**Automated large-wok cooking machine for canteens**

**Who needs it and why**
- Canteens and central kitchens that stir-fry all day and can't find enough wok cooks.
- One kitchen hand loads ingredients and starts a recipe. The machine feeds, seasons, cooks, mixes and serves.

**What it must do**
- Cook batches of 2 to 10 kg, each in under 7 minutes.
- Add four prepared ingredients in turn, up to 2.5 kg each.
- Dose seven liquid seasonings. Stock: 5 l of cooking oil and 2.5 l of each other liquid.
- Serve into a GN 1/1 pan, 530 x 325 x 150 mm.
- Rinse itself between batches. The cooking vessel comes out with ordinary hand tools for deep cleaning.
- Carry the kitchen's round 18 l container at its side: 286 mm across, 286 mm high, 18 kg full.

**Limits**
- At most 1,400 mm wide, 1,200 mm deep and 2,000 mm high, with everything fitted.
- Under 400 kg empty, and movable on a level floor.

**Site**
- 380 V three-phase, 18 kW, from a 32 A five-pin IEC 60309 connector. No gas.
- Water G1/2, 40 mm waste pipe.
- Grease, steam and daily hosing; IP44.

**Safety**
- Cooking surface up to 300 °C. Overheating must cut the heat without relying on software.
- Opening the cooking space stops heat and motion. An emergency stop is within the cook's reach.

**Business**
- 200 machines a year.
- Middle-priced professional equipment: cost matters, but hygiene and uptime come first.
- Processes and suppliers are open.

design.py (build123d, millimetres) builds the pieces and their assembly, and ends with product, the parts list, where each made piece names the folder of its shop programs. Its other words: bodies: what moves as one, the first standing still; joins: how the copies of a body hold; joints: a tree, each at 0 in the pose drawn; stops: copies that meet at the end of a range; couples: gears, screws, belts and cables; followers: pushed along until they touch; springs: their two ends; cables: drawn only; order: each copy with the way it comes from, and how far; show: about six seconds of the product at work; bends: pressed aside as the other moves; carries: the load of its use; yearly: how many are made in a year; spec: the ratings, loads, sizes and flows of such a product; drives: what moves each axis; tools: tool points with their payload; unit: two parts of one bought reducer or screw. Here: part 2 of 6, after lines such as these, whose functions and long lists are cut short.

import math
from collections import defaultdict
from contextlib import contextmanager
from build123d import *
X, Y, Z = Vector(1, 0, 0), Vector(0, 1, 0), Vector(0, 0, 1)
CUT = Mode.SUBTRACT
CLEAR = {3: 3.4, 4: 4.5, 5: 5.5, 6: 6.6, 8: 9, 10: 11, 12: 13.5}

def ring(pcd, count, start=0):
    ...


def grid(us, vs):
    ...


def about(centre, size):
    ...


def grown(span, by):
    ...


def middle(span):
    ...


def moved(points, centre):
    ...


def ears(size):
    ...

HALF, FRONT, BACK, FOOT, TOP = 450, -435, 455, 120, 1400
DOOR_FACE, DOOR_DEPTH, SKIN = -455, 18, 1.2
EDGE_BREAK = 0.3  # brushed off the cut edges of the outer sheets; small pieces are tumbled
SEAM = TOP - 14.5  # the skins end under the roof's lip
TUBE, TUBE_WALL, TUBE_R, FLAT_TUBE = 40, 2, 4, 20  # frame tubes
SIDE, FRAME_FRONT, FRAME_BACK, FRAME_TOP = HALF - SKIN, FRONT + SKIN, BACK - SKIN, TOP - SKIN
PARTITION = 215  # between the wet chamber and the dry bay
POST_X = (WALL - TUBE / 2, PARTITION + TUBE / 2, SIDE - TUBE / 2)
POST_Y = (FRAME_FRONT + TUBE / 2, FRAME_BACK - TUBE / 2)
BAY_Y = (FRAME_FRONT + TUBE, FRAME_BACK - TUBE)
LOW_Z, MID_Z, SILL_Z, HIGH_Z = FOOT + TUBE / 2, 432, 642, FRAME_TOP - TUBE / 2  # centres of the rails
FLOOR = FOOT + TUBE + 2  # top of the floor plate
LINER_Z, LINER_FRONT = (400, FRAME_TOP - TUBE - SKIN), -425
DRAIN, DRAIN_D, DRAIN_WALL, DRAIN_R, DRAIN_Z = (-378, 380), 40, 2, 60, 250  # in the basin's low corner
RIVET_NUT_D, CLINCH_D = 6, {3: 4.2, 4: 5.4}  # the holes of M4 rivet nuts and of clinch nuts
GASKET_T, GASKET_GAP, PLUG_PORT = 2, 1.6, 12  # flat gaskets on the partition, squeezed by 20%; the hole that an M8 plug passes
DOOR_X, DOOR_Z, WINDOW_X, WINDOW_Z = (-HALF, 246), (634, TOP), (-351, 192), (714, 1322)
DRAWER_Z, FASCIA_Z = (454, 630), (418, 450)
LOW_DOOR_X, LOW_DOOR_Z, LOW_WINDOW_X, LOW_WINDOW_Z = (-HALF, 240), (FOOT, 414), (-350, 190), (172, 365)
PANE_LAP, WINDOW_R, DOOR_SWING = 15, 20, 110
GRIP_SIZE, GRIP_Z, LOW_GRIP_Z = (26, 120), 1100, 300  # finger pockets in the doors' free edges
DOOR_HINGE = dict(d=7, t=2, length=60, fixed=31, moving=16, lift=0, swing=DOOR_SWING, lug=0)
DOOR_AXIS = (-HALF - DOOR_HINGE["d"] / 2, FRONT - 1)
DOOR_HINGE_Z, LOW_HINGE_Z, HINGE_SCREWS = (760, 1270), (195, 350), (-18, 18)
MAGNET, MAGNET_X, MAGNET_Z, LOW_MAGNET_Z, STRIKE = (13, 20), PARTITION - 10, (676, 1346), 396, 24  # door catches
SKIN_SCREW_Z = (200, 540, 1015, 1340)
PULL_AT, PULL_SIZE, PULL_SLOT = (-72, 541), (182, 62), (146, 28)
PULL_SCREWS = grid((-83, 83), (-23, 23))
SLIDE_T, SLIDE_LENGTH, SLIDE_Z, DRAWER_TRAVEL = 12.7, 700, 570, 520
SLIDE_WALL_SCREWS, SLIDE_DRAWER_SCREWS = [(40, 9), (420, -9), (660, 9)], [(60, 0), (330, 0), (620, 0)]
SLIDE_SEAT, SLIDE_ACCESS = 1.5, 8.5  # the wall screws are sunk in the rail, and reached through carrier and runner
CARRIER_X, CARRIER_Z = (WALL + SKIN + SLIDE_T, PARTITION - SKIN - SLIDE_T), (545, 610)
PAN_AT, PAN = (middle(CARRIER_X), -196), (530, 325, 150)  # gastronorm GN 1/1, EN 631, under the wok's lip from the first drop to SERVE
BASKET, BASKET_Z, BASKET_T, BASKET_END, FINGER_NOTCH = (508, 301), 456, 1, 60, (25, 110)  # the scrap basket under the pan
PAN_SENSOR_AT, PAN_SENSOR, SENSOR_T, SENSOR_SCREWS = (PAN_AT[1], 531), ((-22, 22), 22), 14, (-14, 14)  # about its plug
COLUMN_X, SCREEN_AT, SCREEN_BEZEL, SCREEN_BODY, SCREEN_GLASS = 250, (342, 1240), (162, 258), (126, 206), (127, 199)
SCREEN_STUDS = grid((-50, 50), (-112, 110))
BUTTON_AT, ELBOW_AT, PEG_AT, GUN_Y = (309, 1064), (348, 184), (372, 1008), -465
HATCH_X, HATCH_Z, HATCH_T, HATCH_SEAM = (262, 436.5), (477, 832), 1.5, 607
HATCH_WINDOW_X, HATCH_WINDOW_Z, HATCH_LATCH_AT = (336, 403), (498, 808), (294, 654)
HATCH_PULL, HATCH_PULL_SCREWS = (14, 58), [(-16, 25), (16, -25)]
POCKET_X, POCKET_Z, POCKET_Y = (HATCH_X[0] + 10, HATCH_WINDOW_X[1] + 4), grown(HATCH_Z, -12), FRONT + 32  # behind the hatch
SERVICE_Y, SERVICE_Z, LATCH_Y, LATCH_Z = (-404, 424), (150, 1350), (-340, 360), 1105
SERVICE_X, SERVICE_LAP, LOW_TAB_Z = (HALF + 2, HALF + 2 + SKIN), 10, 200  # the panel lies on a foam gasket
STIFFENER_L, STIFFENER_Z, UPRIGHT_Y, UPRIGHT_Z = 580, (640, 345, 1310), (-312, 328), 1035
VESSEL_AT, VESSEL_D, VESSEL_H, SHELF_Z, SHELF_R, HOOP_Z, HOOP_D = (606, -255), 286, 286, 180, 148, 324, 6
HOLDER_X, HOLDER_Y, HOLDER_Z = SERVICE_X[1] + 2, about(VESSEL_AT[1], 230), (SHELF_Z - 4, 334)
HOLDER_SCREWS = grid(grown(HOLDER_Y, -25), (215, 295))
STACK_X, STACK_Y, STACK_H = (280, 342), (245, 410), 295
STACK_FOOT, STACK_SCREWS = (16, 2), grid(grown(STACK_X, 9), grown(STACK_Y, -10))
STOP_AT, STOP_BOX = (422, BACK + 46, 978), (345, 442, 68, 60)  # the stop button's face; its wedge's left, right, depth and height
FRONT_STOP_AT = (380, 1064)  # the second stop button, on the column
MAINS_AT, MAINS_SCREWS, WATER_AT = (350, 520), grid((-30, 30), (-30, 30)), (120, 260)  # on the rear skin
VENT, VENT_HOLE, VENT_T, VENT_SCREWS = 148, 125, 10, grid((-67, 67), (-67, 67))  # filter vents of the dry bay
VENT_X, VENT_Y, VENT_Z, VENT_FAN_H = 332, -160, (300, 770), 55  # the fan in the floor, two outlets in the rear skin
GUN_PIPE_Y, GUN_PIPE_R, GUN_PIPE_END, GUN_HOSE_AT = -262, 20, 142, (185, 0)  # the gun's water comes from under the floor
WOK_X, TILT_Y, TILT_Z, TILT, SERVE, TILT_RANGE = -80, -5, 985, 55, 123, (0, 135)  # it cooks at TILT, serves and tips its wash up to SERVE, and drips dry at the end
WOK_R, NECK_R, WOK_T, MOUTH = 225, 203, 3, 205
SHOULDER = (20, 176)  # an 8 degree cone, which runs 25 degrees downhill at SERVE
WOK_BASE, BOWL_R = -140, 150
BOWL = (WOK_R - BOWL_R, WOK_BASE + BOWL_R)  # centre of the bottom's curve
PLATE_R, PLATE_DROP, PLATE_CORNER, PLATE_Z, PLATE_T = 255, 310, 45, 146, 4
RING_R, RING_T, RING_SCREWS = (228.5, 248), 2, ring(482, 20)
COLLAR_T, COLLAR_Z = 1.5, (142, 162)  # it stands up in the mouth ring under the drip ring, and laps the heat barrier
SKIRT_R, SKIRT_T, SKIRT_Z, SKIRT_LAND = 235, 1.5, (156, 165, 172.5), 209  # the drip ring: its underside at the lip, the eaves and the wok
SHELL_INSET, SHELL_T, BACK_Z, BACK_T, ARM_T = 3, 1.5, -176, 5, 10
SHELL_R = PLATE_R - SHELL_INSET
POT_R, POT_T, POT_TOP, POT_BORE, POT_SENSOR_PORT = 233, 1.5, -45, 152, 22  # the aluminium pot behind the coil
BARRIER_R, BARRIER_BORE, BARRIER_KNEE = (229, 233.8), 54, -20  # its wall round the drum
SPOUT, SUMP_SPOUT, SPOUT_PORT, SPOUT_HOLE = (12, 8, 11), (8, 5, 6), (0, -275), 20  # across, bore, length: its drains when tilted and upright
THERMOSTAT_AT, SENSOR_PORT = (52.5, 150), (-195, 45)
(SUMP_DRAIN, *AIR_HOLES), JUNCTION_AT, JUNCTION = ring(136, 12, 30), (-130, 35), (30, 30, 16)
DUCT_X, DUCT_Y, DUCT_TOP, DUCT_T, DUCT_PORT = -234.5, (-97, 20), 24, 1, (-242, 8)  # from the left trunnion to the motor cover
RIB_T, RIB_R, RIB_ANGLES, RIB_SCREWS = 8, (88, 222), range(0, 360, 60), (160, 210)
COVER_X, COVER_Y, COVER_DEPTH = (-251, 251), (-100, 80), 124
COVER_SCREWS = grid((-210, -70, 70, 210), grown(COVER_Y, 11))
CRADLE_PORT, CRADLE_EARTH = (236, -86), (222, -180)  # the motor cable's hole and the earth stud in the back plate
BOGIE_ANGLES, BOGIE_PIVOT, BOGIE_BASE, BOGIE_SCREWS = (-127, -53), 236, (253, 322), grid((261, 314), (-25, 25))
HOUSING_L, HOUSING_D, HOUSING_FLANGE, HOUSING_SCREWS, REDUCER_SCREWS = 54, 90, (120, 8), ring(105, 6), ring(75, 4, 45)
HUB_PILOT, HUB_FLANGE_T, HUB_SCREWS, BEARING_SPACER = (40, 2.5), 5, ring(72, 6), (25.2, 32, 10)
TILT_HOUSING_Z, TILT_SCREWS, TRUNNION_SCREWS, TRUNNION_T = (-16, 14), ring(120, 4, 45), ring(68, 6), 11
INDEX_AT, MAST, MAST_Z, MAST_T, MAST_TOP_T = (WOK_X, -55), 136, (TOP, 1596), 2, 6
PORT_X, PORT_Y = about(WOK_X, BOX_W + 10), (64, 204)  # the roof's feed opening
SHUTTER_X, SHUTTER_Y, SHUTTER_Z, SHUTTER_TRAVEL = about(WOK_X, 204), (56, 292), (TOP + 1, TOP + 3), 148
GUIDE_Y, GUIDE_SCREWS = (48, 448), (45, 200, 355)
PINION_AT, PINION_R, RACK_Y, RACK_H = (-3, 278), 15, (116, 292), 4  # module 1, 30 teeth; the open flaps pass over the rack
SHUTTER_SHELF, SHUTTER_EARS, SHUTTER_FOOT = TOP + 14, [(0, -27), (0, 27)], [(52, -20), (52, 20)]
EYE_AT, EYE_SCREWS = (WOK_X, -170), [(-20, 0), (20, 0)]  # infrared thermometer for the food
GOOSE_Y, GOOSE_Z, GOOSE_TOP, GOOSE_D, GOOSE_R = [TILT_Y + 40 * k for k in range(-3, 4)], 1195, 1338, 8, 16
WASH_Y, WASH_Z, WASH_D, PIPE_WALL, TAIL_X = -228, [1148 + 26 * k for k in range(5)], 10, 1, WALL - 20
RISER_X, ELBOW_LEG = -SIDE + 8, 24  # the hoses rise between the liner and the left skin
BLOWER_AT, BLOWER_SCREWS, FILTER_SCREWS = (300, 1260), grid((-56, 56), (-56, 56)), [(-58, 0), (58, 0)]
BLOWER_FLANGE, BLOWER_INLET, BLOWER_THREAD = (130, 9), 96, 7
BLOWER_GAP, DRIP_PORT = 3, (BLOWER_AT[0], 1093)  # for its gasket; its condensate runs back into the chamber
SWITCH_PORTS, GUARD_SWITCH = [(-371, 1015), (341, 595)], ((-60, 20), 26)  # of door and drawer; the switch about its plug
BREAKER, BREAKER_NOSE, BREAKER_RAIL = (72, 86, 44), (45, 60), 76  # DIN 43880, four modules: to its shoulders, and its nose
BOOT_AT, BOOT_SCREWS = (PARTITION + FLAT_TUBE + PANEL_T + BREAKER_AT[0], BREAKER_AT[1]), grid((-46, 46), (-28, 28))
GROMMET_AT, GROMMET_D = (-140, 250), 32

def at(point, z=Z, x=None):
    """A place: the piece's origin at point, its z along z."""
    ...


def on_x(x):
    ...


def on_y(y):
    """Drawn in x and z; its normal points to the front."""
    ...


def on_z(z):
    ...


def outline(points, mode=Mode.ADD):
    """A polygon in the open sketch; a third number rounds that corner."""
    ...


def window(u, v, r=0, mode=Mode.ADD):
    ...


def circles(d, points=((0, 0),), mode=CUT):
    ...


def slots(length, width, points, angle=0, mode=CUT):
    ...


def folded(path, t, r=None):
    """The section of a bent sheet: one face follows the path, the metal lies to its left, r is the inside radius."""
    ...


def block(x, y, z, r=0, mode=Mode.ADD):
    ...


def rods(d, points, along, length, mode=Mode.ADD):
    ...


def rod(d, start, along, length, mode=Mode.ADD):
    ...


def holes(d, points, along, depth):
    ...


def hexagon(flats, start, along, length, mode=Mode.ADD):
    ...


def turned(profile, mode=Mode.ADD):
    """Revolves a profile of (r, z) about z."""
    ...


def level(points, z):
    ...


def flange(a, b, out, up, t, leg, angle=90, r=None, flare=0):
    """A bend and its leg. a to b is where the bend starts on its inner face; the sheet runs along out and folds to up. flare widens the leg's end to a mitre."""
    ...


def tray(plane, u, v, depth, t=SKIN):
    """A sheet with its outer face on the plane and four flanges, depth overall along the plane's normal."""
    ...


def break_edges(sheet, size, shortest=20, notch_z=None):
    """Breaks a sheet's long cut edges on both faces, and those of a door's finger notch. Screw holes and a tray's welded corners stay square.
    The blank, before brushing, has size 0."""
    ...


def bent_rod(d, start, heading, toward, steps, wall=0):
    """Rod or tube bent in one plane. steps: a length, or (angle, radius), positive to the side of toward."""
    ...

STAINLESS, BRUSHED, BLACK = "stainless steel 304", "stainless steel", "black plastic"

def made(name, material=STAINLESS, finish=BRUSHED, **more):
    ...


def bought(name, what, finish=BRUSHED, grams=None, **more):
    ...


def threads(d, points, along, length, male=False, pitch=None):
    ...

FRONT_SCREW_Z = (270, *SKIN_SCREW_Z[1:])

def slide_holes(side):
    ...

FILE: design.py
NOZZLE = [(2.5, -22), (3.48, -22), (3.98, -21.5), (3.98, -18), (7, -18), (7, -11), (6, -11), (6, -8), (7, -8), (7, -2), (5, -2), (5, -0.5), (4.5, 0),
          (3, 0), (3, -8), (2.5, -8)]


@made("Nozzle holder", "stainless steel 316")
def make_nozzle_holder():
    with BuildPart() as holder:
        turned(NOZZLE)
    return holder.part


@bought("Wash nozzle", "full-cone spray nozzle M6, 120 degrees, 0.8 l/min at 4 bar, with sealing ring", grams=2, material="stainless steel 316",
        threads=threads(6, [(0, 0, 0)], -Z, 7, male=True))
def make_wash_nozzle():
    with BuildPart() as nozzle:  # the wide cone reaches into the tilted wok, which turns under it
        hexagon(9, (0, 0, 0), Z, 4)
        rod(6, (0, 0, 0), -Z, 7)
        holes(3, [(0, 0, -7)], Z, 9)
        holes(1, [(0, 0, 2)], Z, 2)
    return nozzle.part


for elbow_name, tube_d in (("Dosing elbow", GOOSE_D), ("Wash elbow", WASH_D)):
    bought(elbow_name, f"push-in elbow with collets and O-rings, tube {tube_d} to hose 8, 10 bar", "light grey plastic", 7, material="acetal (POM)")


def make_elbow(d):
    corner = (0, 0, RISER_X - TAIL_X)
    with BuildPart() as elbow:
        rod(d + 7, (0, 0, -2), Z, 18)
        rod(14.4, (0, 0, corner[2] - 7.4), Z, 18)
        rod(14, corner, X, ELBOW_LEG)
        holes(d - 0.08, [(0, 0, 0)], Z, 16)
        holes(6.4, [(0, 0, corner[2] - 3.4)], Z, 16)
        holes(6, [corner], X, ELBOW_LEG)
    return elbow.part


FILTER_T = 12


@bought("Grease filter", "baffle grease filter 140 x 140 x 12", grams=300)
def make_grease_filter():
    with BuildPart() as baffle:
        block(about(0, 140), about(0, 140), (0, FILTER_T), 4)
        block(about(0, 98), about(0, 98), (0, FILTER_T - 1), mode=CUT)
        with BuildSketch():
            slots(90, 8, [(x, 0) for x in range(-42, 43, 14)], 90, Mode.ADD)
            circles(9, BLOWER_SCREWS, Mode.ADD)  # clear of the blower's own screws
            circles(CLEAR[4], FILTER_SCREWS, Mode.ADD)
        extrude(amount=FILTER_T, mode=CUT)
    return baffle.part


@bought("Thumb screw", "knurled screw DIN 653 M4 x 20, A2", grams=7, material=STAINLESS, threads=threads(4, [(0, 0, 0)], -Z, 20, male=True))
def make_thumb_screw():
    with BuildPart() as screw:
        turned([(0, -20), (2, -20), (2, 0), (8, 0, 0.4), (8, 3.5, 0.4), (0, 3.5)])
    return screw.part


@bought("Blower", "centrifugal fume blower 24 V 45 W, with condensate drain", "zinc steel", 1900,
        threads=threads(4, level(BLOWER_SCREWS + FILTER_SCREWS, 0), Z, BLOWER_THREAD))  # its screw holes are blind
def make_blower():
    near, far = (x - PARTITION - GASKET_GAP for x in grown(STACK_X, -2))
    rise, across = FRAME_TOP - BLOWER_GAP - BLOWER_AT[1], about(0, BLOWER_FLANGE[0])
    with BuildPart() as blower:
        block(across, across, (0, BLOWER_FLANGE[1]), 6)
        rod(100, (0, 0, 0), Z, near)
        rod(176, (0, 0, near), Z, far - near)
        block((0, 88), (0, rise), (near, far))
        rod(70, (0, 0, far), Z, 50)
        rod(8, (0, -86, middle((near, far))), -Y, 10)
        holes(4, [(0, -84, middle((near, far)))], -Y, 12)
        holes(BLOWER_INLET, [(0, 0, 0)], Z, near + 2)
        holes(172, [(0, 0, near + 2)], Z, far - near - 4)
        block((2, 86), (0, rise), (near + 2, far - 2), mode=CUT)
        holes(4, level(BLOWER_SCREWS + FILTER_SCREWS, 0), Z, BLOWER_THREAD)
    return blower.part


@made("Inlet gasket", "silicone", "black rubber")  # between blower and partition
def make_inlet_gasket():
    with BuildPart() as gasket:
        with BuildSketch():
            RectangleRounded(BLOWER_FLANGE[0], BLOWER_FLANGE[0], 6)
            circles(BLOWER_INLET)
            circles(CLEAR[4], BLOWER_SCREWS + FILTER_SCREWS)
        extrude(amount=-GASKET_T)
    return gasket.part


@bought("Blower gasket", "silicone foam tape 6 x 4 as a frame, self-adhesive", "black rubber", 4, material="foam")  # squeezed by 25%
def make_blower_gasket():
    x, y = grown(STACK_X, -4), (BLOWER_AT[0] + 2, BLOWER_AT[0] + 86)
    with BuildPart() as gasket:
        with BuildSketch(on_z(FRAME_TOP - BLOWER_GAP)):
            window(grown(x, 6), grown(y, 6), 2)
            window(x, y, 0, CUT)
        extrude(amount=4)
    return gasket.part


def sensor_plan(size):
    """In the open sketch: the foot of a sensor on the partition, about its plug."""
    window(size[0], about(0, size[1]), 2)
    circles(CLEAR[4], grid(SENSOR_SCREWS, [0]))


@bought("Pan sensor", "photoelectric sensor 24 V PNP with background suppression, IP69K, M8 plug behind", "#d86a18 plastic", 30)
def make_pan_sensor():
    with BuildPart() as sensor:  # it sees the pan over the basket's low end
        with BuildSketch():
            sensor_plan(PAN_SENSOR)
        extrude(amount=SENSOR_T)
        holes(10, [(0, 0, SENSOR_T)], -Z, 1)
    return sensor.part


@bought("Guard switch", "coded safety switch 24 V, two channels, IP69K, M8 plug behind", "#d8b018 plastic", 70)
def make_guard_switch():
    with BuildPart() as switch:
        with BuildSketch():
            sensor_plan(GUARD_SWITCH)
        extrude(amount=SENSOR_T)
    return switch.part


made("Switch gasket", "silicone", "black rubber")
made("Sensor gasket", "silicone", "black rubber")


def make_sensor_gasket(size):
    with BuildPart() as gasket:
        with BuildSketch():
            sensor_plan(size)
            circles(PLUG_PORT)
        extrude(amount=-GASKET_T)
    return gasket.part


@bought("Door target", "coded target of the safety switch", "#d8b018 plastic", 15)
def make_door_target():
    with BuildPart() as target:
        block(about(0, 20), (0, 3), about(0, 26))
    return target.part


@bought("Infrared eye", "infrared thermometer 0 to 500 C, 24 V", grams=80)
def make_infrared_eye():
    with BuildPart() as eye:
        with BuildSketch():
            SlotOverall(54, 26)
            circles(CLEAR[4], EYE_SCREWS)
        extrude(amount=-3)
        rod(18, (0, 0, -12), Z, 38)
        holes(10, [(0, 0, -12)], Z, 3)
    return eye.part


# ---------------------------------------------------------------- skins
GUIDE_X = grown(SHUTTER_X, 6)  # the screws of the shutter's guides
ROOF_NUTS = [(x, GUIDE_Y[0] + y) for x in GUIDE_X for y in GUIDE_SCREWS] + moved(SHUTTER_FOOT, PINION_AT)
MAST_PORT, SHUTTER_PORT = (INDEX_AT[0] + 47.5, INDEX_AT[1]), (PINION_AT[0] + 75, PINION_AT[1])


@made("Roof")  # its corners are welded shut and ground
def make_roof(edge_break=EDGE_BREAK):
    with BuildPart() as roof:
        tray(on_z(TOP), about(0, 2 * HALF), (FRONT, BACK), SEAM + 0.5 - TOP)
        with BuildSketch(on_z(TOP)):
            window(PORT_X, PORT_Y, 2)
            window(grown(STACK_X, -4), (BLOWER_AT[0] + 2, BLOWER_AT[0] + 86), 3)
            circles(GROMMET_D, [MAST_PORT], Mode.ADD)
            circles(10, [SHUTTER_PORT], Mode.ADD)
            circles(CLINCH_D[4], ROOF_NUTS + STACK_SCREWS, Mode.ADD)
        extrude(amount=-SKIN, mode=CUT)
        break_edges(roof, edge_break)
    return roof.part


LEFT_SCREWS = grid(POST_Y[:1], FRONT_SCREW_Z) + grid(POST_Y[1:], SKIN_SCREW_Z)


@made("Left skin")
def make_left_skin(edge_break=EDGE_BREAK):
    with BuildPart() as skin:
        with BuildSketch(on_x(-HALF)):
            window((FRONT, BACK), (FOOT, SEAM))
            circles(CLEAR[4], LEFT_SCREWS)
            for z in DOOR_HINGE_Z + LOW_HINGE_Z:  # it comes off with the doors in place
                window((DOOR_AXIS[1], DOOR_AXIS[1] + DOOR_HINGE["fixed"] + 0.5), about(z, DOOR_HINGE["length"] + 1), mode=CUT)
        extrude(amount=SKIN)
        break_edges(skin, edge_break)
    return skin.part


REAR_VENT_SCREWS = [p for z in VENT_Z for p in moved(VENT_SCREWS, (VENT_X, z))]


@made("Rear skin")
def make_rear_skin(edge_break=EDGE_BREAK):
    with BuildPart() as skin:
        with BuildSketch(on_y(BACK)):
            window((-SIDE, SIDE), (FOOT, SEAM))
            for z in VENT_Z:
                window(about(VENT_X, VENT_HOLE), about(z, VENT_HOLE), 6, CUT)
            circles(CLINCH_D[4], REAR_VENT_SCREWS)
            circles(DRAIN_D + 1, [(DRAIN[0], DRAIN_Z)])
            circles(52, [MAINS_AT])
            circles(CLEAR[4], moved(MAINS_SCREWS, MAINS_AT))
            circles(21.5, [WATER_AT])
            window((STOP_BOX[0] + 5, SIDE - TUBE - 5), about(STOP_AT[2], STOP_BOX[3] - 10), 3, CUT)  # the stop button's contacts go in here
        extrude(amount=SKIN)
        break_edges(skin, edge_break)
    return skin.part


bought("Exit filter", "louvred exit filter 148 x 148 with mat and gasket, IP54", "light grey plastic", 180, material="ABS V0")
bought("Filter fan", "louvred filter fan 148 x 148 with mat and gasket, 24 V 10 W, 110 m3/h, IP54", "light grey plastic", 520, material="ABS V0")


def make_vent(depth, fan=False):
    """The louvres shed water outward. The filter mat behind them is left out"""
    body = VENT_HOLE - 1
    with BuildPart() as vent:
        block(about(0, VENT), about(0, VENT), (0, VENT_T), 5)
        block(about(0, body), about(0, body), (-depth, 0), 6)
        block(about(0, body - 4), about(0, body - 4), (-depth, 0), 4, CUT)
        with BuildSketch(on_x(-57)):
            for y in range(-48, 49, 12):
                outline([(y, 0), (y + 9, 0), (y + 9 - VENT_T, VENT_T), (y - VENT_T, VENT_T)])
        extrude(amount=114, mode=CUT)
        holes(CLEAR[4], level(VENT_SCREWS, 0), Z, VENT_T)
        if fan:
            with BuildSketch(on_z(-depth)):
                RectangleRounded(body, body, 6)
                circles(114)
                Circle(22)
                for angle in (0, 60, 120):
                    Rectangle(116, 3, rotation=angle)
            extrude(amount=25)
    return vent.part


@made("Side surround")
def make_side_surround(edge_break=EDGE_BREAK):
    with BuildPart() as surround:
        with BuildSketch(on_x(SIDE)):
            window((FRONT + 14, BACK), (FOOT, SEAM))
            window(grown(BAY_Y, 0.2), (FLOOR - 0.2, SERVICE_Z[1] - SERVICE_LAP - 2), 0, CUT)
        extrude(amount=SKIN)
        break_edges(surround, edge_break)
    return surround.part


@made("Service panel")
def make_service_panel(edge_break=EDGE_BREAK):
    with BuildPart() as panel:
        with BuildSketch(on_x(SERVICE_X[0])):
            window(SERVICE_Y, SERVICE_Z, 2)
            circles(CLEAR[5], HOLDER_SCREWS)
            circles(CLEAR[6], [*grid(LATCH_Y, [LATCH_Z]), (LATCH_Y[1], LOW_TAB_Z)])
        extrude(amount=SKIN)
        break_edges(panel, edge_break)
    return panel.part


@bought("Panel gasket", "soft EPDM foam tape 9 x 3 as a frame, self-adhesive", "black rubber", 15, material="foam")  # squeezed by 33%
def make_panel_gasket():
    with BuildPart() as gasket:
        with BuildSketch(on_x(SERVICE_X[0])):
            window(grown(SERVICE_Y, -0.5), grown(SERVICE_Z, -0.5), 2)
            window(grown(SERVICE_Y, 0.5 - SERVICE_LAP), grown(SERVICE_Z, 0.5 - SERVICE_LAP), 0, CUT)
        extrude(amount=-3)
    return gasket.part


@made("Panel stiffener")
def make_panel_stiffener():
    with BuildPart() as stiffener:
        with BuildSketch(on_y(-STIFFENER_L / 2)):
            folded([(0, -15), (0, 10), (-12, 10)], SKIN)
        extrude(amount=-STIFFENER_L)
    return stiffener.part


PANEL_LATCH = "lift-and-turn panel latch M6"


@bought("Panel latch", PANEL_LATCH, "chrome", 60, material="zinc", threads=threads(6, [(0, 0, 0)], -Z, 12, male=True))
def make_panel_latch():
    with BuildPart() as latch:
        with BuildSketch():
            slots(100, 26, [(0, -37)], 90, Mode.ADD)
        extrude(amount=4)
        rod(18, (0, 0, 4), Z, 7)
        rod(6, (0, 0, 0), -Z, 12)
        block(about(0, 10), (-76, -16), (1.5, 4), 3, CUT)
    return latch.part


@bought("Panel latch lever", PANEL_LATCH, BLACK, 20)
def make_panel_latch_lever():
    with BuildPart() as lever:
        block(about(0, 18), (-82, -10), (4, 12), 5)
        fillet(lever.edges().group_by(Axis.Z)[-1], 2.5)
        block(about(0, 10), (-76, -16), (1.5, 4), 3)
    return lever.part


@made("Column")
def make_column(edge_break=EDGE_BREAK):
    with BuildPart() as column:
        with BuildSketch(on_z(FOOT)):
            folded([(COLUMN_X, FRONT), (HALF, FRONT), (HALF, FRONT + 13.5)], SKIN)
        extrude(amount=SEAM - FOOT)
        with BuildSketch(on_y(FRONT)):
            window(about(SCREEN_AT[0], SCREEN_BODY[0] + 1), about(SCREEN_AT[1], SCREEN_BODY[1] + 1), 1)
            window(POCKET_X, POCKET_Z, 2)
            circles(CLEAR[4], moved(SCREEN_STUDS, SCREEN_AT), Mode.ADD)
            circles(30.5, [BUTTON_AT], Mode.ADD)
            circles(22.4, [FRONT_STOP_AT], Mode.ADD)
            circles(16.5, [ELBOW_AT], Mode.ADD)
            circles(PEG_D + 0.3, [PEG_AT], Mode.ADD)
        extrude(amount=-SKIN, mode=CUT)
        break_edges(column, edge_break)
    return column.part


@made("Hatch shield")
def make_hatch_shield():
    """A pocket behind the hatch, welded shut at its corners and to the column: what passes the hatch runs out again over the column's face.
    Only the breaker's nose comes through it; the terminals stay behind."""
    with BuildPart() as shield:
        tray(on_y(POCKET_Y), grown(POCKET_X, SKIN), grown(POCKET_Z, SKIN), POCKET_Y - FRAME_FRONT)
        with BuildSketch(on_y(POCKET_Y)):
            window(about(BOOT_AT[0], BREAKER[0] + 1), about(BOOT_AT[1], BREAKER_NOSE[0] + 1), 0.5)
            circles(CLEAR[4], moved(BOOT_SCREWS, BOOT_AT), Mode.ADD)
        extrude(amount=SKIN, mode=CUT)
    return shield.part


BOOT_T = 4


@bought("Breaker boot", "clear sealing boot for a four-module breaker, with clamp frame, IP65", "clear", 60, material="silicone")
def make_breaker_boot():
    with BuildPart() as boot:  # the toggles are worked through it
        with BuildSketch():
            RectangleRounded(104, 70, 5)
            circles(CLEAR[4], BOOT_SCREWS)
        extrude(amount=BOOT_T)
        block(about(0, BREAKER[0] + 8), about(0, BREAKER_NOSE[0] + 9), (0, 27), 4)
        block(about(0, BREAKER[0] + 4), about(0, BREAKER_NOSE[0] + 5), (0, 25), 2, CUT)
    return boot.part


@made("Fascia")
def make_fascia(edge_break=EDGE_BREAK):
    with BuildPart() as fascia:
        tray(on_y(DOOR_FACE), DOOR_X, FASCIA_Z, DOOR_FACE - FRAME_FRONT)
        block((-HALF, -SIDE), (FRONT - 0.3, FRAME_FRONT), FASCIA_Z, mode=CUT)
        break_edges(fascia, edge_break)
    return fascia.part


@made("Stack")
def make_stack(edge_break=EDGE_BREAK):
    with BuildPart() as stack:
        with BuildSketch(on_z(TOP)):
            left = STACK_X[0] + SKIN
            folded([(left, STACK_Y[0]), (STACK_X[1], STACK_Y[0]), (STACK_X[1], STACK_Y[1]), (left, STACK_Y[1])], SKIN, 3)
        extrude(amount=STACK_H - SKIN)
        break_edges(stack, edge_break)
    return stack.part


@made("Stack side")
def make_stack_side(edge_break=EDGE_BREAK):
    with BuildPart() as side:
        block((STACK_X[0], STACK_X[0] + SKIN), STACK_Y, (TOP, TOP + STACK_H - SKIN))
        break_edges(side, edge_break)
    return side.part


@made("Stack foot")
def make_stack_foot():
    with BuildPart() as foot:
        with BuildSketch(on_z(TOP)):
            window((STACK_X[1], STACK_X[1] + STACK_FOOT[0]), STACK_Y, 1)
            circles(CLEAR[4], STACK_SCREWS[2:])
        extrude(amount=STACK_FOOT[1])
    return foot.part


@made("Stack grille")
def make_stack_grille(edge_break=EDGE_BREAK):
    with BuildPart() as grille:
        with BuildSketch(on_z(TOP + STACK_H)):
            window(STACK_X, STACK_Y, 3)
            slots(30, 8, grid([middle(STACK_X) + 13 * k for k in (-1.5, -0.5, 0.5, 1.5)],
                              [middle(STACK_Y) + 37 * k for k in (-1.5, -0.5, 0.5, 1.5)]), 90)
        extrude(amount=-SKIN)
        break_edges(grille, edge_break)
    return grille.part


# ---------------------------------------------------------------- doors and drawer
DOOR_IN, DOOR_BACK = DOOR_FACE + SKIN, DOOR_FACE + DOOR_DEPTH


def glazed_tray(x, z, window_x, window_z, grip_z):
    """Its corners are welded shut and ground. The free edge is notched for the fingers."""
    tray(on_y(DOOR_FACE), x, z, -DOOR_DEPTH)
    block((x[1] - SKIN, x[1]), (DOOR_FACE + 3, DOOR_BACK), about(grip_z, GRIP_SIZE[1]), mode=CUT)
    with BuildSketch(on_y(DOOR_FACE)) as opening:
        window(window_x, window_z, WINDOW_R)
    extrude(opening.sketch, -SKIN, mode=CUT)

def make_pane(x, z, t):
    with BuildPart() as pane:
        with BuildSketch(on_y(DOOR_IN + 1)):
            window(grown(x, PANE_LAP), grown(z, PANE_LAP), WINDOW_R)
        extrude(amount=-t)
    return pane.part


def glazing_bed(x, z):
    with BuildSketch(on_y(DOOR_IN)) as bed:
        window(grown(x, PANE_LAP), grown(z, PANE_LAP), WINDOW_R)
        window(x, z, WINDOW_R, CUT)
    extrude(bed.sketch, -1)


@made("Chamber door")
def make_chamber_door(edge_break=EDGE_BREAK):
    with BuildPart() as door:
        glazed_tray(DOOR_X, DOOR_Z, WINDOW_X, WINDOW_Z, GRIP_Z)
        break_edges(door, edge_break, notch_z=GRIP_Z)
    return door.part


@made("Door liner")
def make_door_liner(edge_break=EDGE_BREAK):
    with BuildPart() as liner:
        with BuildSketch(on_y(DOOR_BACK)):
            window(grown(DOOR_X, -SKIN), grown(DOOR_Z, -SKIN))
            window(grown(WINDOW_X, PANE_LAP + 2), grown(WINDOW_Z, PANE_LAP + 2), WINDOW_R, CUT)
            circles(MAGNET[0] + 0.4, grid([MAGNET_X], MAGNET_Z))
        extrude(amount=SKIN)
        break_edges(liner, edge_break)
    return liner.part


@made("Door grip")  # the wall of a finger pocket
def make_door_grip():
    deep, half = GRIP_SIZE[0], GRIP_SIZE[1] / 2 + SKIN
    with BuildPart() as grip:
        with BuildSketch(on_y(DOOR_IN)):
            folded([(-2 * SKIN, half), (-deep, half), (-deep, -half), (-2 * SKIN, -half)], SKIN, 3)
        extrude(amount=2 * SKIN - DOOR_DEPTH)
    return grip.part


@bought("Pane gasket", "silicone glazing wedge 17 x 11 as a frame", "black rubber", 430, material="silicone")
def make_pane_gasket():
    """It hooks under the liner, holds the pane and shuts the door's hollow against the chamber."""
    with BuildPart() as gasket:
        for lap, back in ((PANE_LAP + 2, DOOR_BACK), (PANE_LAP + 2.8, DOOR_BACK - SKIN)):
            with BuildSketch(on_y(DOOR_IN + 6)):
                window(grown(WINDOW_X, lap), grown(WINDOW_Z, lap), WINDOW_R)
                window(WINDOW_X, WINDOW_Z, WINDOW_R, CUT)
            extrude(amount=DOOR_IN + 6 - back)
    return gasket.part


@bought("Door seal", "hollow silicone door gasket 14 x 4.4 as a frame, closing force 15 N/m", "black rubber", 90, material="silicone")
def make_door_seal():
    """The frame squeezes it by 27%. It is drawn solid"""
    x, z = (POST_X[0] - 10, POST_X[1] + 5), (SILL_Z - 2, SEAM - 4)
    with BuildPart() as seal:
        with BuildSketch(on_y(DOOR_BACK)):
            window(x, z, 12)
            window(grown(x, -14), grown(z, -14), 4, CUT)
        extrude(amount=-4.4)
    return seal.part


@made("Door glazing", "silicone", "black rubber")
def make_door_glazing():
    with BuildPart() as bed:
        glazing_bed(WINDOW_X, WINDOW_Z)
    return bed.part


@made("Seasoning door")
def make_seasoning_door(edge_break=EDGE_BREAK):
    with BuildPart() as door:
        glazed_tray(LOW_DOOR_X, LOW_DOOR_Z, LOW_WINDOW_X, LOW_WINDOW_Z, LOW_GRIP_Z)
        break_edges(door, edge_break, notch_z=LOW_GRIP_Z)
    return door.part


@made("Seasoning glazing", "silicone", "black rubber")
def make_seasoning_glazing():
    with BuildPart() as bed:
        glazing_bed(LOW_WINDOW_X, LOW_WINDOW_Z)
    return bed.part


bought("Door pane", "toughened glass 573 x 638 x 5", "clear", 4560, material="glass")
bought("Seasoning pane", "toughened glass 570 x 223 x 4", "clear", 1270, material="glass")
for leaf, weight in (("Door hinge", 42), ("Door hinge leaf", 14)):
    bought(leaf, "stainless hinge 60 with a stop at 110 degrees", grams=weight, material=STAINLESS)
for leaf, weight in (("Hatch hinge", 8), ("Hatch hinge leaf", 4)):
    bought(leaf, "stainless torque hinge 36, 0.3 N m, with a stop at 110 degrees", grams=weight, material=STAINLESS)
DOOR_HINGE_HOLES = [(POST_Y[0] - DOOR_AXIS[1], z) for z in HINGE_SCREWS]


@bought("Door catch", "deep pot magnet 13 x 20, 120 C, 42 N on stainless 430", grams=20)
def make_door_catch():
    with BuildPart() as magnet:
        rod(MAGNET[0], (0, 0, 0), Z, MAGNET[1])
    return magnet.part


@made("Hatch")
def make_hatch(edge_break=EDGE_BREAK):
    with BuildPart() as hatch:
        with BuildSketch(on_y(FRONT)):
            window(HATCH_X, HATCH_Z, 1.5)
            window(HATCH_WINDOW_X, HATCH_WINDOW_Z, 6, CUT)
            window((HATCH_X[0], HATCH_WINDOW_X[0] - 14), about(HATCH_SEAM, 2), mode=CUT)
            window(about(HATCH_LATCH_AT[0], HATCH_PULL[0] + 0.4), about(HATCH_LATCH_AT[1], HATCH_PULL[1] + 0.4), 3, CUT)
            circles(CLEAR[3], moved(HATCH_PULL_SCREWS, HATCH_LATCH_AT))
        extrude(amount=HATCH_T)
        break_edges(hatch, edge_break)
    return hatch.part


@made("Hatch window", "acrylic", "#141618 plastic")  # smoked, in front of the main breaker
def make_hatch_window():
    with BuildPart() as pane:
        with BuildSketch(on_y(FRONT)):
            window(grown(HATCH_WINDOW_X, 3), grown(HATCH_WINDOW_Z, 8), 6)
        extrude(amount=-2)
    return pane.part


@bought("Hatch pull", "finger pull 14 x 58, fitted from behind, M3 inserts", BLACK, 18, material="PA6",
        threads=threads(3, level(HATCH_PULL_SCREWS, -HATCH_T), -Z, 5))
def make_hatch_pull():
    with BuildPart() as pull:
        block(about(0, 41), about(0, 64), (-HATCH_T - 5, -HATCH_T), 3)
        block(about(0, HATCH_PULL[0]), about(0, HATCH_PULL[1]), (-HATCH_T, 4), 3)
        block(about(0, 6), about(0, 46), (1, 4), 2, CUT)
        holes(3, level(HATCH_PULL_SCREWS, -HATCH_T), -Z, 5)
    return pull.part


@made("Drawer front")
def make_drawer_front(edge_break=EDGE_BREAK):
    with BuildPart() as front:
        tray(on_y(DOOR_FACE), DOOR_X, DRAWER_Z, -DOOR_DEPTH)
        with BuildSketch(on_y(DOOR_FACE)):
            slots(PULL_SLOT[0] + 3, PULL_SLOT[1] + 3, [PULL_AT], mode=Mode.ADD)
            circles(CLEAR[4], moved(PULL_SCREWS, PULL_AT), Mode.ADD)
        extrude(amount=-SKIN, mode=CUT)
        break_edges(front, edge_break)
    return front.part


@bought("Drawer pull", "recessed pull 182 x 62", grams=190, material=STAINLESS)
def make_drawer_pull():
    with BuildPart() as pull:
        with BuildSketch():
            RectangleRounded(*PULL_SIZE, 3)
            circles(CLEAR[4], PULL_SCREWS)
        extrude(amount=2)
        with BuildSketch():
            SlotOverall(PULL_SLOT[0] + 2, PULL_SLOT[1] + 2)
        extrude(amount=-14)
        with BuildSketch(on_z(2)):
            SlotOverall(*PULL_SLOT)
        extrude(amount=-15, mode=CUT)
    return pull.part


@made("Pan carrier")  # notched for the fingers under the pan's ends; the slots behind the pan strain the last drips
def make_pan_carrier():
    rear, t = LINER_FRONT + SLIDE_LENGTH, 1.5
    with BuildPart() as carrier:
        with BuildSketch(on_y(DOOR_IN)):
            folded([(CARRIER_X[1], CARRIER_Z[0]), (CARRIER_X[1], CARRIER_Z[1]), (CARRIER_X[0], CARRIER_Z[1]), (CARRIER_X[0], CARRIER_Z[0])], t)
        extrude(amount=DOOR_IN - rear)
        with BuildSketch(on_z(CARRIER_Z[1])):
            window(about(PAN_AT[0], BASKET[0] + 2), about(PAN_AT[1], BASKET[1] + 3), 2)
            window(about(PAN_AT[0], PAN[0] + 2 * FINGER_NOTCH[0]), about(PAN_AT[1], FINGER_NOTCH[1]), 15)
            slots(150, 3, [(WOK_X + 24 * k, 52) for k in range(-10, 11)], 90, Mode.ADD)
        extrude(amount=-t, mode=CUT)
        holes(CLEAR[4], [(CARRIER_X[0], LINER_FRONT + y, SLIDE_Z + z) for y, z in SLIDE_DRAWER_SCREWS], X, CARRIER_X[1] - CARRIER_X[0])
        for x, side in zip(CARRIER_X, (1, -1)):
            holes(SLIDE_ACCESS, [(x, y, z) for y, z in slide_holes(side)], X * side, t)
    return carrier.part


@made("Scrap basket")  # it hangs in the carrier under the pan; with the pan lifted out, the wok's wash water is tipped through it
def make_scrap_basket():
    x, y, t = about(0, BASKET[0]), about(0, BASKET[1]), BASKET_T
    with BuildPart() as basket:
        tray(on_z(BASKET_Z), x, y, CARRIER_Z[1] - t - BASKET_Z, t)
        ends = grown(x, -2 * t)
        for edge, side in zip(y, (-Y, Y)):
            flange((ends[0], edge, CARRIER_Z[1] - t), (ends[1], edge, CARRIER_Z[1] - t), Z, side, t, 12)
        for edge in x:
            block(about(edge, 2 * t), y, (BASKET_Z + BASKET_END, CARRIER_Z[1]), mode=CUT)
        with BuildSketch(on_z(BASKET_Z)):
            slots(120, 3, grid(range(-228, 229, 24), (-70, 70)), 90, Mode.ADD)
        extrude(amount=t, mode=CUT)
    return basket.part


@bought("Dish pan", "gastronorm pan GN 1/1 x 150", grams=1700, material=STAINLESS)
def make_dish_pan():
    with BuildPart() as pan:
        block(about(0, PAN[0]), about(0, PAN[1]), (0, 1.5), 22)
        for wall, mode in ((0, Mode.ADD), (0.8, CUT)):
            with BuildSketch(on_z(1.5)):
                RectangleRounded(PAN[0] - 28 - 2 * wall, PAN[1] - 28 - 2 * wall, 32 - wall)
            extrude(amount=wall - PAN[2], taper=3, mode=mode)
    return pan.part


SLIDE = "stainless ball-bearing drawer slide 700, 45 kg, with hold-in detent"
SLIDE_WALL_HOLES = [(0, y, z) for y, z in SLIDE_WALL_SCREWS]
SLIDE_DRAWER_HOLES = [(SLIDE_T, y, z) for y, z in SLIDE_DRAWER_SCREWS]


@bought("Slide rail", SLIDE, grams=650)
def make_slide_rail():
    with BuildPart() as rail:
        block((0, 10.5), (0, SLIDE_LENGTH), about(0, 45))
        block((4, 9), (0, SLIDE_LENGTH), about(0, 34), mode=CUT)
        block((9, 10.5), (0, SLIDE_LENGTH), about(0, 25), mode=CUT)
        block((2, 4), (SLIDE_LENGTH - 12 - DRAWER_TRAVEL, SLIDE_LENGTH - 4), about(0, 7), mode=CUT)
        holes(CLEAR[4], SLIDE_WALL_HOLES, X, SLIDE_SEAT)
        holes(SLIDE_ACCESS, [(SLIDE_SEAT, y, z) for y, z in SLIDE_WALL_SCREWS], X, SLIDE_T)
    return rail.part


@bought("Slide runner", SLIDE, grams=550, threads=threads(4, SLIDE_DRAWER_HOLES, -X, 8))
def make_slide_runner():
    with BuildPart() as runner:
        block((4.2, 8.8), (0, SLIDE_LENGTH), about(0, 33.8))
        block((8.8, SLIDE_T), (0, SLIDE_LENGTH), about(0, 24))
        block((2.3, 4.2), (SLIDE_LENGTH - 12, SLIDE_LENGTH - 4), about(0, 6))
        holes(4, SLIDE_DRAWER_HOLES, -X, 8.5)
        holes(SLIDE_ACCESS, SLIDE_WALL_HOLES, X, SLIDE_T)
    return runner.part


# ---------------------------------------------------------------- controls, spray gun and side holder
TOUCH = "touch computer 8.9 inch, 24 V 12 W, IP65 front"


@bought("Screen", TOUCH, "#26282a plastic", 1000, threads=threads(4, level(SCREEN_STUDS, 0), -Z, 9, male=True))
def make_screen():
    with BuildPart() as screen:
        block(about(0, SCREEN_BEZEL[0]), about(0, SCREEN_BEZEL[1]), (0, 6), 9)
        chamfer(screen.edges().group_by(Axis.Z)[-1], 1.5)
        block(about(0, SCREEN_BODY[0]), about(0, SCREEN_BODY[1]), (-36, 0), 2)
        block(about(0, SCREEN_GLASS[0]), about(0, SCREEN_GLASS[1]), (4, 6), mode=CUT)
        rods(4, level(SCREEN_STUDS, 0), -Z, 9)
    return screen.part


@bought("Screen glass", TOUCH, "#dce6e8 plastic", 120)
def make_screen_glass():
    with BuildPart() as glass:
        block(about(0, SCREEN_GLASS[0]), about(0, SCREEN_GLASS[1]), (4, 5.6))
    return glass.part


START = "illuminated push button 30 mm, 24 V, two make contacts, IP67"


@bought("Start button", START, grams=60, threads=threads(30, [(0, 0, 0)], -Z, 16, male=True, pitch=1.5))
def make_start_button():
    with BuildPart() as button:
        turned([(0, -36), (11, -36), (11, -16), (15, -16), (15, 0), (20, 0), (20, 7), (17, 10), (13, 10), (13, 4), (0, 4)])
    return button.part


@bought("Start button cap", START, "#7fa8f0 plastic", 5)
def make_start_button_cap():
    with BuildPart() as cap:
        turned([(0, 4), (12.9, 4), (12.9, 9.5), (8.5, 9.5), (8, 10.5), (0, 10.5)])
    return cap.part


PANEL_NUTS = {"Button nut": (30, 36, 5, 1.5), "Stop nut": (22, 27, 5, 1.5), "Gland nut": (25, 32, 5, 1.5),
              "Inlet nut": (20.955, 27, 6, 1.814)}
for (nut, (size, _, height, lead)), weight in zip(PANEL_NUTS.items(), (16, 10, 14, 13)):
    bought(nut, "lock nut G1/2" if lead > 1.5 else f"lock nut M{size} x {lead}", grams=weight,
           threads=threads(size, [(0, 0, 0)], Z, height, pitch=lead))

STOP_FACE = at(STOP_AT, (X + Y).normalized(), Z)
FRONT_STOP = at((FRONT_STOP_AT[0], FRONT, FRONT_STOP_AT[1]), -Y, X)
STOP_SLANT, STOP_REAR = STOP_AT[0] + STOP_AT[1], BACK + STOP_BOX[2]
STOP_PLAN = [(STOP_BOX[1], BACK), (STOP_BOX[1], STOP_SLANT - STOP_BOX[1]), (STOP_SLANT - STOP_REAR, STOP_REAR), (STOP_BOX[0], STOP_REAR),
             (STOP_BOX[0], BACK)]


@made("Stop wedge")  # turns the stop button toward the cook's side and houses its contacts
def make_stop_wedge():
    with BuildPart() as wedge:
        with BuildSketch(on_z(STOP_AT[2] - STOP_BOX[3] / 2)):
            folded(STOP_PLAN, 1.5)
        extrude(amount=STOP_BOX[3])
        holes(22.4, [STOP_FACE.position + (X + Y) * 0.5], -(X + Y), 3)
    return wedge.part


@made("Wedge cap")  # above and below
def make_wedge_cap():
    with BuildPart() as cap:
        with BuildSketch(on_z(STOP_AT[2] + STOP_BOX[3] / 2)):
            outline([STOP_PLAN[0], *((*p, 3) for p in STOP_PLAN[1:-1]), STOP_PLAN[-1]])
        extrude(amount=1.5)
    return cap.part


STOP = "emergency stop button 22 mm, mushroom 56, IP66"


@bought("Stop button", STOP, BLACK, 45, threads=threads(22, [(0, 0, 0)], -Z, 9, male=True, pitch=1.5))
def make_stop_button():
    with BuildPart() as button:
        turned([(0, -20), (9.5, -20), (10, -19), (10, -14), (9.5, -14), (9.5, -12), (10, -12), (10, -9), (11, -9), (11, 0), (20, 0), (20, 14), (0, 14)])
    return button.part


@bought("Stop contacts", "clip-on contact block for a 22 mm button, two break contacts, 46 behind the panel", "light grey plastic", 30, material="PA6")
def make_stop_contacts():
    with BuildPart() as contacts:
        block(about(0, 40), about(0, 30), (-46, -10), 2)
        turned([(0, -20), (10.05, -20), (10.05, -14), (9.55, -14), (9.55, -12), (10.05, -12), (10.05, -10), (0, -10)], CUT)
    return contacts.part


@bought("Stop mushroom", STOP, "#c0202a plastic", 35)
def make_stop_mushroom():
    with BuildPart() as head:
        turned([(0, 14), (23, 14, 2), (23, 42), (28, 42, 1.5), (28, 60, 7), (0, 62)])
    return head.part


@bought("Mains inlet", "mains inlet plug IEC 60309, 32 A 400 V, five pins, IP44", "#b8262a plastic", 170, material="PA6")
def make_mains_inlet():
    with BuildPart() as inlet:
        block(about(0, 75), about(0, 75), (0, 4), 6)
        rod(63, (0, 0, 0), Z, 52)
        rod(50, (0, 0, 0), -Z, 24)
        holes(58, [(0, 0, 6)], Z, 46)
        rods(6, level(ring(30, 5, 270), 6), Z, 42)
        holes(CLEAR[4], level(MAINS_SCREWS, 0), Z, 4)
    return inlet.part


@bought("Water inlet", "bulkhead union G1/2 with check valve and hose tail", grams=90,
        threads=threads(20.955, [(0, 0, 0)], -Z, 12, male=True, pitch=1.814))
def make_water_inlet():
    with BuildPart() as inlet:
        rod(20.955, (0, 0, -12), Z, 34)
        rod(12, (0, 0, -12), -Z, 16)
        hexagon(27, (0, 0, 0), Z, 8)
        holes(9, [(0, 0, -28)], Z, 50)
    return inlet.part


ELBOW_OUT = 20


@bought("Hose elbow", "screw-in elbow M16 x 1.5 with sealing ring and hose union", "chrome", 110, threads=threads(16, [(0, 0, 0)], -Z, 14, male=True, pitch=1.5))
def make_hose_elbow():
    with BuildPart() as elbow:
        block(about(0, 28), (-20, 14), (0, 34), 2)
        hexagon(19, (0, 14, ELBOW_OUT), Y, 20)
        rod(16, (0, 0, 0), -Z, 14)
        holes(7, [(0, 0, -14)], Z, 14 + ELBOW_OUT + 4)
        holes(7, [(0, 0, ELBOW_OUT)], Y, 34)
    return elbow.part


SOCKET_L, SOCKET_SEAT = 22, 6
GUN_PIPE_START = (ELBOW_AT[0], FRAME_FRONT + SOCKET_L - SOCKET_SEAT, ELBOW_AT[1])
GUN_PIPE_BENDS = [GUN_PIPE_Y - GUN_PIPE_START[1] - GUN_PIPE_R, (90, GUN_PIPE_R), ELBOW_AT[1] - GUN_PIPE_R - GUN_PIPE_END]


@bought("Weld socket", "weld-on socket M16 x 1.5 for 10 mm tube", grams=45, material=STAINLESS,
        threads=threads(16, [(0, 0, 0)], Z, 14, pitch=1.5))
def make_weld_socket():
    seat = SOCKET_L - SOCKET_SEAT
    with BuildPart() as socket:
        turned([(8, 0), (12, 0), (12, seat), (8, SOCKET_L), (WASH_D / 2 + 0.05, SOCKET_L), (WASH_D / 2 + 0.05, seat), (4, seat), (4, 14.5), (8, 14.5)])
    return socket.part


@made("Gun pipe")  # welded into column and floor, so that the dry bay holds no hose and no joint
def make_gun_pipe():
    with BuildPart() as pipe:
        bent_rod(WASH_D, (0, 0, 0), Y, -Z, GUN_PIPE_BENDS, PIPE_WALL)
    return pipe.part


PEG_D, PEG_L, PEG_HEAD, PEG_PLATE = 8, 46, (11, 2), (60, 50, 3)


@made("Gun peg")
def make_gun_peg():
    with BuildPart() as peg:
        rod(PEG_D, (0, 0, 0), Z, PEG_L)
        rod(PEG_HEAD[0], (0, 0, PEG_L), -Z, PEG_HEAD[1])
    return peg.part


@made("Peg plate")  # behind the column's skin
def make_peg_plate():
    with BuildPart() as plate:
        with BuildSketch():
            RectangleRounded(*PEG_PLATE[:2], 4)
            circles(PEG_D + 0.3)
        extrude(amount=PEG_PLATE[2])
    return plate.part


GUN, BARREL, GRIP = "wash-down spray gun with trigger valve", Vector(*polar(1, 153)), Vector(*polar(1, 257))
GUN_BACK, GRIP_TOP, GRIP_L = Vector(30, -46), Vector(14, -42), 112  # from the peg, in the column's plane


@bought("Spray gun", GUN, "chrome", 320)
def make_spray_gun():
    with BuildPart() as gun:
        rod(24, GUN_BACK, BARREL, 62)
        rod(21, GRIP_TOP + GRIP * 4, GRIP, 50)
        rod(26, GRIP_TOP + GRIP * 50, GRIP, GRIP_L - 62)
        hexagon(16, GRIP_TOP + GRIP * (GRIP_L - 12), GRIP, 12)
        with BuildSketch(on_z(-3)):
            outline([(-9, -26), (14, -34), (9, 7, 7), (-9, 7, 7)])  # the eye
            outline([(-14, -30), (0, -40), (-2, -58), (-18, -58, 8), (-32, -78, 20), (-47, -86), (-48, -83), (-30, -66, 20), (-25, -40)])  # the trigger
            outline([(-6, -98), (-6, -108), (-20, -101), (-32, -105), (-33, -102), (-20, -95)])  # its hold-open pawl
            circles(12, [(0, PEG_D / 2 - 6)])
        extrude(amount=6)
        holes(8, [GUN_BACK], BARREL, 62)
        holes(6, [GRIP_TOP], GRIP, GRIP_L)
    return gun.part


@bought("Gun nozzle", GUN, "brass", 90)
def make_gun_nozzle():
    with BuildPart() as nozzle:
        turned([(0, -7), (9, -7), (11, -5), (11, 0), (4, 0), (4, 62), (11, 62), (11, 70), (13.5, 72), (13.5, 84), (7, 96), (1.5, 96), (1.5, 88),
                (0, 88)])
    return nozzle.part


SHELF_MEET = math.degrees(math.asin((HOLDER_Y[1] - VESSEL_AT[1] - 2) / SHELF_R))  # where the shelf's round meets the bracket's cheeks
CHEEK_END = VESSEL_AT[0] - polar(SHELF_R, SHELF_MEET)[0]


@made("Holder bracket")
def make_holder_bracket():
    with BuildPart() as bracket:
        with BuildSketch(on_z(HOLDER_Z[0])):
            folded([(CHEEK_END, HOLDER_Y[1]), (SERVICE_X[1], HOLDER_Y[1]), (SERVICE_X[1], HOLDER_Y[0]), (CHEEK_END, HOLDER_Y[0])], 2)
        extrude(amount=HOLDER_Z[1] - HOLDER_Z[0])
        with BuildSketch(on_y(HOLDER_Y[1])):
            outline([(HALF + 20, HOLDER_Z[1]), (HALF + 20, HOLDER_Z[1] - 32, 30), (CHEEK_END, SHELF_Z + 12), (CHEEK_END, HOLDER_Z[1])])
        extrude(amount=HOLDER_Y[1] - HOLDER_Y[0], mode=CUT)
        holes(CLEAR[5], [(SERVICE_X[1], y, z) for y, z in HOLDER_SCREWS], X, 2)
    return bracket.part


@made("Holder shelf")
def make_holder_shelf():
    with BuildPart() as shelf:
        with BuildSketch(on_z(SHELF_Z)):
            circles(2 * SHELF_R, [VESSEL_AT], Mode.ADD)
            window((HOLDER_X, VESSEL_AT[0]), grown(HOLDER_Y, -2), 3)
            circles(40, [VESSEL_AT])
        extrude(amount=-3)
    return shelf.part


RIM_T, RIM_Z, RIM_GAP = 2, (-4, 12), SHELF_MEET + 2


@made("Holder rim")
def make_holder_rim():
    with BuildPart() as rim:
        with BuildSketch(Plane.XZ.rotated((0, 0, RIM_GAP - 180))):
            window((SHELF_R, SHELF_R + RIM_T), RIM_Z)
        revolve(axis=Axis.Z, revolution_arc=360 - 2 * RIM_GAP)
    return rim.part


HOOP_R, HOOP_TURN, HOOP_BEND = VESSEL_D / 2 + HOOP_D / 2 + 2, 55, 12
HOOP_FOOT = (HOOP_R + HOOP_BEND) * math.cos(math.radians(HOOP_TURN)) - HOOP_BEND
HOOP_LEG = VESSEL_AT[0] - HOLDER_X - (HOOP_R + HOOP_BEND) * math.sin(math.radians(HOOP_TURN))
HOOP_BENDS = [HOOP_LEG, (-HOOP_TURN, HOOP_BEND), (180 + 2 * HOOP_TURN, HOOP_R), (-HOOP_TURN, HOOP_BEND), HOOP_LEG]
STAY_L = HOOP_Z - HOOP_D / 2 - SHELF_Z - RIM_Z[1]


@made("Holder hoop")
def make_holder_hoop():
    with BuildPart() as hoop:
        bent_rod(HOOP_D, (0, -HOOP_FOOT, 0), X, Y, HOOP_BENDS)
    return hoop.part


@made("Hoop stay")
def make_hoop_stay():
    with BuildPart() as stay:
        rod(HOOP_D, (0, 0, 0), Z, STAY_L)
    return stay.part


VESSEL = "clear round food container 18 l with bottom strainer"


@bought("Vessel", VESSEL, "clear", 1000, material="copolyester")
def make_vessel():
    r = VESSEL_D / 2
    with BuildPart() as vessel:
        turned([(18, 0), (r, 0, 8), (r, VESSEL_H), (r - 3, VESSEL_H), (r - 3, 3, 5), (18, 3)])
    return vessel.part


@bought("Vessel strainer", VESSEL, grams=90)
def make_vessel_strainer():
    with BuildPart() as strainer:
        turned([(0, -2), (18, -2), (18, 3), (48, 3), (46, 6), (36, 6), (35, 5), (22, 5), (20, 9), (0, 9)])
        holes(7, level(ring(57, 10), 5), -Z, 1.5)
    return strainer.part


# ---------------------------------------------------------------- wok and cradle
def wok_outline(inset):
    """The wok's wall as (r, z), from the middle of its bottom to its mouth; inset is measured from the outside."""
    slope = math.atan2(WOK_R - NECK_R, SHOULDER[1] - SHOULDER[0])
    low, high = (z - inset * math.tan(slope / 2) for z in SHOULDER)
    return [(0, WOK_BASE + inset), (WOK_R - inset, WOK_BASE + inset, BOWL_R - inset), (WOK_R - inset, low, 15 - inset),
            (NECK_R - inset, high, 12 + inset), (NECK_R - inset, MOUTH)]


def on_bowl(radius, angle):
    """A point on a circle about the centre of the bottom's curve; the angle counts from straight down."""
    return moved([polar(radius, angle - 90)], BOWL)[0]


def on_coil(radius, arc, angle):
    """A place on such a circle, turned by angle about the wok's axis; its z points away from the wok."""
    (r, z), (out, up) = on_bowl(radius, arc), polar(1, arc - 90)
    return Rot(0, 0, angle) * at((r, 0, z), Vector(out, 0, up), Y)


def bowl_band(inner, outer, start, end):
    """In the open sketch: the band between two radii about the bottom's curve."""
    circles(2 * outer, [BOWL], Mode.ADD)
    circles(2 * inner, [BOWL])
    outline([BOWL, on_bowl(400, start), on_bowl(400, middle((start, end))), on_bowl(400, end)], Mode.INTERSECT)


@made("Wok", "steel DC01", "#0c0c0d paint")
def make_wok():
    with BuildPart() as wok:
        turned(wok_outline(0) + wok_outline(WOK_T)[::-1])
        holes(HUB_PILOT[0] + 0.2, [(0, 0, WOK_BASE)], Z, WOK_T)
        holes(CLEAR[5], level(HUB_SCREWS, WOK_BASE), Z, WOK_T)
    return wok.part


SKIRT_ROOT = WOK_R - (SKIRT_Z[2] - SHOULDER[0]) * (WOK_R - NECK_R) / (SHOULDER[1] - SHOULDER[0])
SKIRT = [(SKIRT_ROOT, SKIRT_Z[2]), (SKIRT_LAND, SKIRT_Z[2], 6), (SKIRT_R - SKIRT_T, SKIRT_Z[1], 3), (SKIRT_R - SKIRT_T, SKIRT_Z[0])]


@made("Drip ring", "steel DC01", "#0c0c0d paint")
def make_drip_ring():
    """A roof over the mouth collar, whose lip reaches 6 mm below the collar's edge. It clears the cradle by 4 mm, which is 1 degree out of square."""
    with BuildPart() as skirt:
        with BuildSketch(Plane.XZ):
            folded(SKIRT, SKIRT_T)
        revolve(axis=Axis.Z)
    return skirt.part


@made("Wok rib", "steel DC01", "#0c0c0d paint")  # lifts and turns the food
def make_wok_rib():
    with BuildPart() as rib:
        with BuildSketch():
            circles(2 * (BOWL_R - WOK_T - 0.05), [BOWL], Mode.ADD)
            outline([on_bowl(BOWL_R, 8), (*on_bowl(112, 28), 30), (*on_bowl(112, 66), 30), on_bowl(BOWL_R, 86), on_bowl(300, 47)], Mode.INTERSECT)
        extrude(amount=WOK_T / 2, both=True)
    return rib.part


def plate_outline(inset, mode=Mode.ADD):
    """The cradle's section: round above, square below."""
    r, drop, corner = PLATE_R - inset, PLATE_DROP - inset, PLATE_CORNER - inset
    with BuildSketch() as shape:
        Circle(r)
        outline([(-r, 0), (-r, -drop, corner), (r, -drop, corner), (r, 0)])
    add(shape.sketch, mode=mode)


def on_bogie(points, angle):
    return [tuple(Vector(p).rotate(Axis.Z, angle))[:2] for p in points]


@made("Mouth plate")
def make_mouth_plate():
    with BuildPart() as plate:
        with BuildSketch(on_z(PLATE_Z)):
            plate_outline(0)
            circles(2 * BARRIER_R[1] + 0.4)
            circles(4, RING_SCREWS + [p for angle in BOGIE_ANGLES for p in on_bogie(BOGIE_SCREWS, angle)])
        extrude(amount=PLATE_T)
    return plate.part


@made("Mouth ring")
def make_mouth_ring():
    with BuildPart() as band:
        with BuildSketch(on_z(PLATE_Z + PLATE_T)):
            Circle(RING_R[1])
            circles(2 * RING_R[0])
            circles(CLEAR[4], RING_SCREWS)
        extrude(amount=RING_T)
    return band.part


COLLAR_SEAM = 0.1  # degrees


@made("Mouth collar")
def make_mouth_collar():
    """What runs down the mouth plate goes round it. The wok lifts out through it."""
    with BuildPart() as collar:
        with BuildSketch(Plane.XZ):
            window((RING_R[0] - COLLAR_T, RING_R[0]), COLLAR_Z)
        revolve(axis=Axis.Z, revolution_arc=360 - COLLAR_SEAM)
    return collar.part


@made("Cradle shell")
def make_cradle_shell():
    with BuildPart() as shell:
        with BuildSketch(on_z(BACK_Z)):
            plate_outline(SHELL_INSET)
            plate_outline(SHELL_INSET + SHELL_T, CUT)
            window(about(0, 0.4), (-PLATE_DROP, -PLATE_R), mode=CUT)  # the welded seam
        extrude(amount=PLATE_Z - BACK_Z)
        block(about(0, 2 * PLATE_R), about(0, 32), about(0, 36), mode=CUT)  # the way from the trunnions for cables and air
    return shell.part


RIB_HOLES = [polar(r, angle) for r in RIB_SCREWS for angle in RIB_ANGLES]


@made("Back plate")
def make_back_plate():
    with BuildPart() as plate:
        with BuildSketch(on_z(BACK_Z)):
            plate_outline(SHELL_INSET)
            window(about(0, 2 * SHELL_R), about(0, 210), 10)
            circles(HOUSING_D + 0.4)
            circles(5, HOUSING_SCREWS)
            circles(CLEAR[4], RIB_HOLES)
            circles(4, COVER_SCREWS + moved(ears(JUNCTION), JUNCTION_AT))
            circles(18, [CRADLE_PORT, SENSOR_PORT, SPOUT_PORT])
            circles(11, [DUCT_PORT])
            window(about(DUCT_PORT[0], 10), (DUCT_Y[0] + 4, DUCT_PORT[1] - 12), 4, CUT)  # fresh air goes into the motor cover,
            circles(14, [SUMP_DRAIN, *AIR_HOLES])  # comes back past the spindle's housing to the coil,
            slots(30, 5, [(side * x, 24 - PLATE_DROP) for side in (-1, 1) for x in range(40, 201, 32)], 90)  # and leaves by the drains
        extrude(amount=-BACK_T)
    return plate.part


@made("Air duct")  # it takes the left trunnion's air past the coil to the spin motor
def make_air_duct():
    t, y, top = DUCT_T, grown(DUCT_Y, -2 * DUCT_T), DUCT_TOP - 2 * DUCT_T
    leg, inner = DUCT_X + SHELL_R - SHELL_T - 2 * t, DUCT_X - t
    with BuildPart() as duct:
        block((inner, DUCT_X), y, (BACK_Z, top))
        flange((inner, y[0], BACK_Z), (inner, y[0], top), -Y, -X, t, leg)
        flange((inner, y[1], BACK_Z), (inner, y[1], top), Y, -X, t, leg - 0.8)  # the shell curves in here
        flange((inner, y[0], top), (inner, y[1], top), Z, -X, t, leg - 0.8)
    return duct.part


@made("Cradle arm")
def make_cradle_arm():
    with BuildPart() as arm:
        with BuildSketch():
            Circle(60)
            window((BACK_Z - BACK_T, 0), about(0, 120))
            circles(PILOT_D)
            circles(8, TRUNNION_SCREWS)
        extrude(amount=-ARM_T)
    return arm.part


@made("Motor cover")  # its corners are welded shut; the fresh air in it stands above the chamber's pressure
def make_motor_cover():
    top = BACK_Z - BACK_T
    with BuildPart() as cover:
        tray(on_z(top - COVER_DEPTH), COVER_X, COVER_Y, COVER_DEPTH)
        x = grown(COVER_X, -2 * SKIN)
        for y, side in zip(COVER_Y, (-Y, Y)):
            block(x, about(y, 2 * SKIN), (top - 2 * SKIN, top), mode=CUT)
            flange((x[0], y, top - 2 * SKIN), (x[1], y, top - 2 * SKIN), Z, side, SKIN, 18)
        holes(CLEAR[4], level(COVER_SCREWS, top), -Z, SKIN)
        holes(14, level([SUMP_DRAIN], top - COVER_DEPTH), Z, SKIN)
    return cover.part


POT_FLOOR = BACK_Z + POT_T
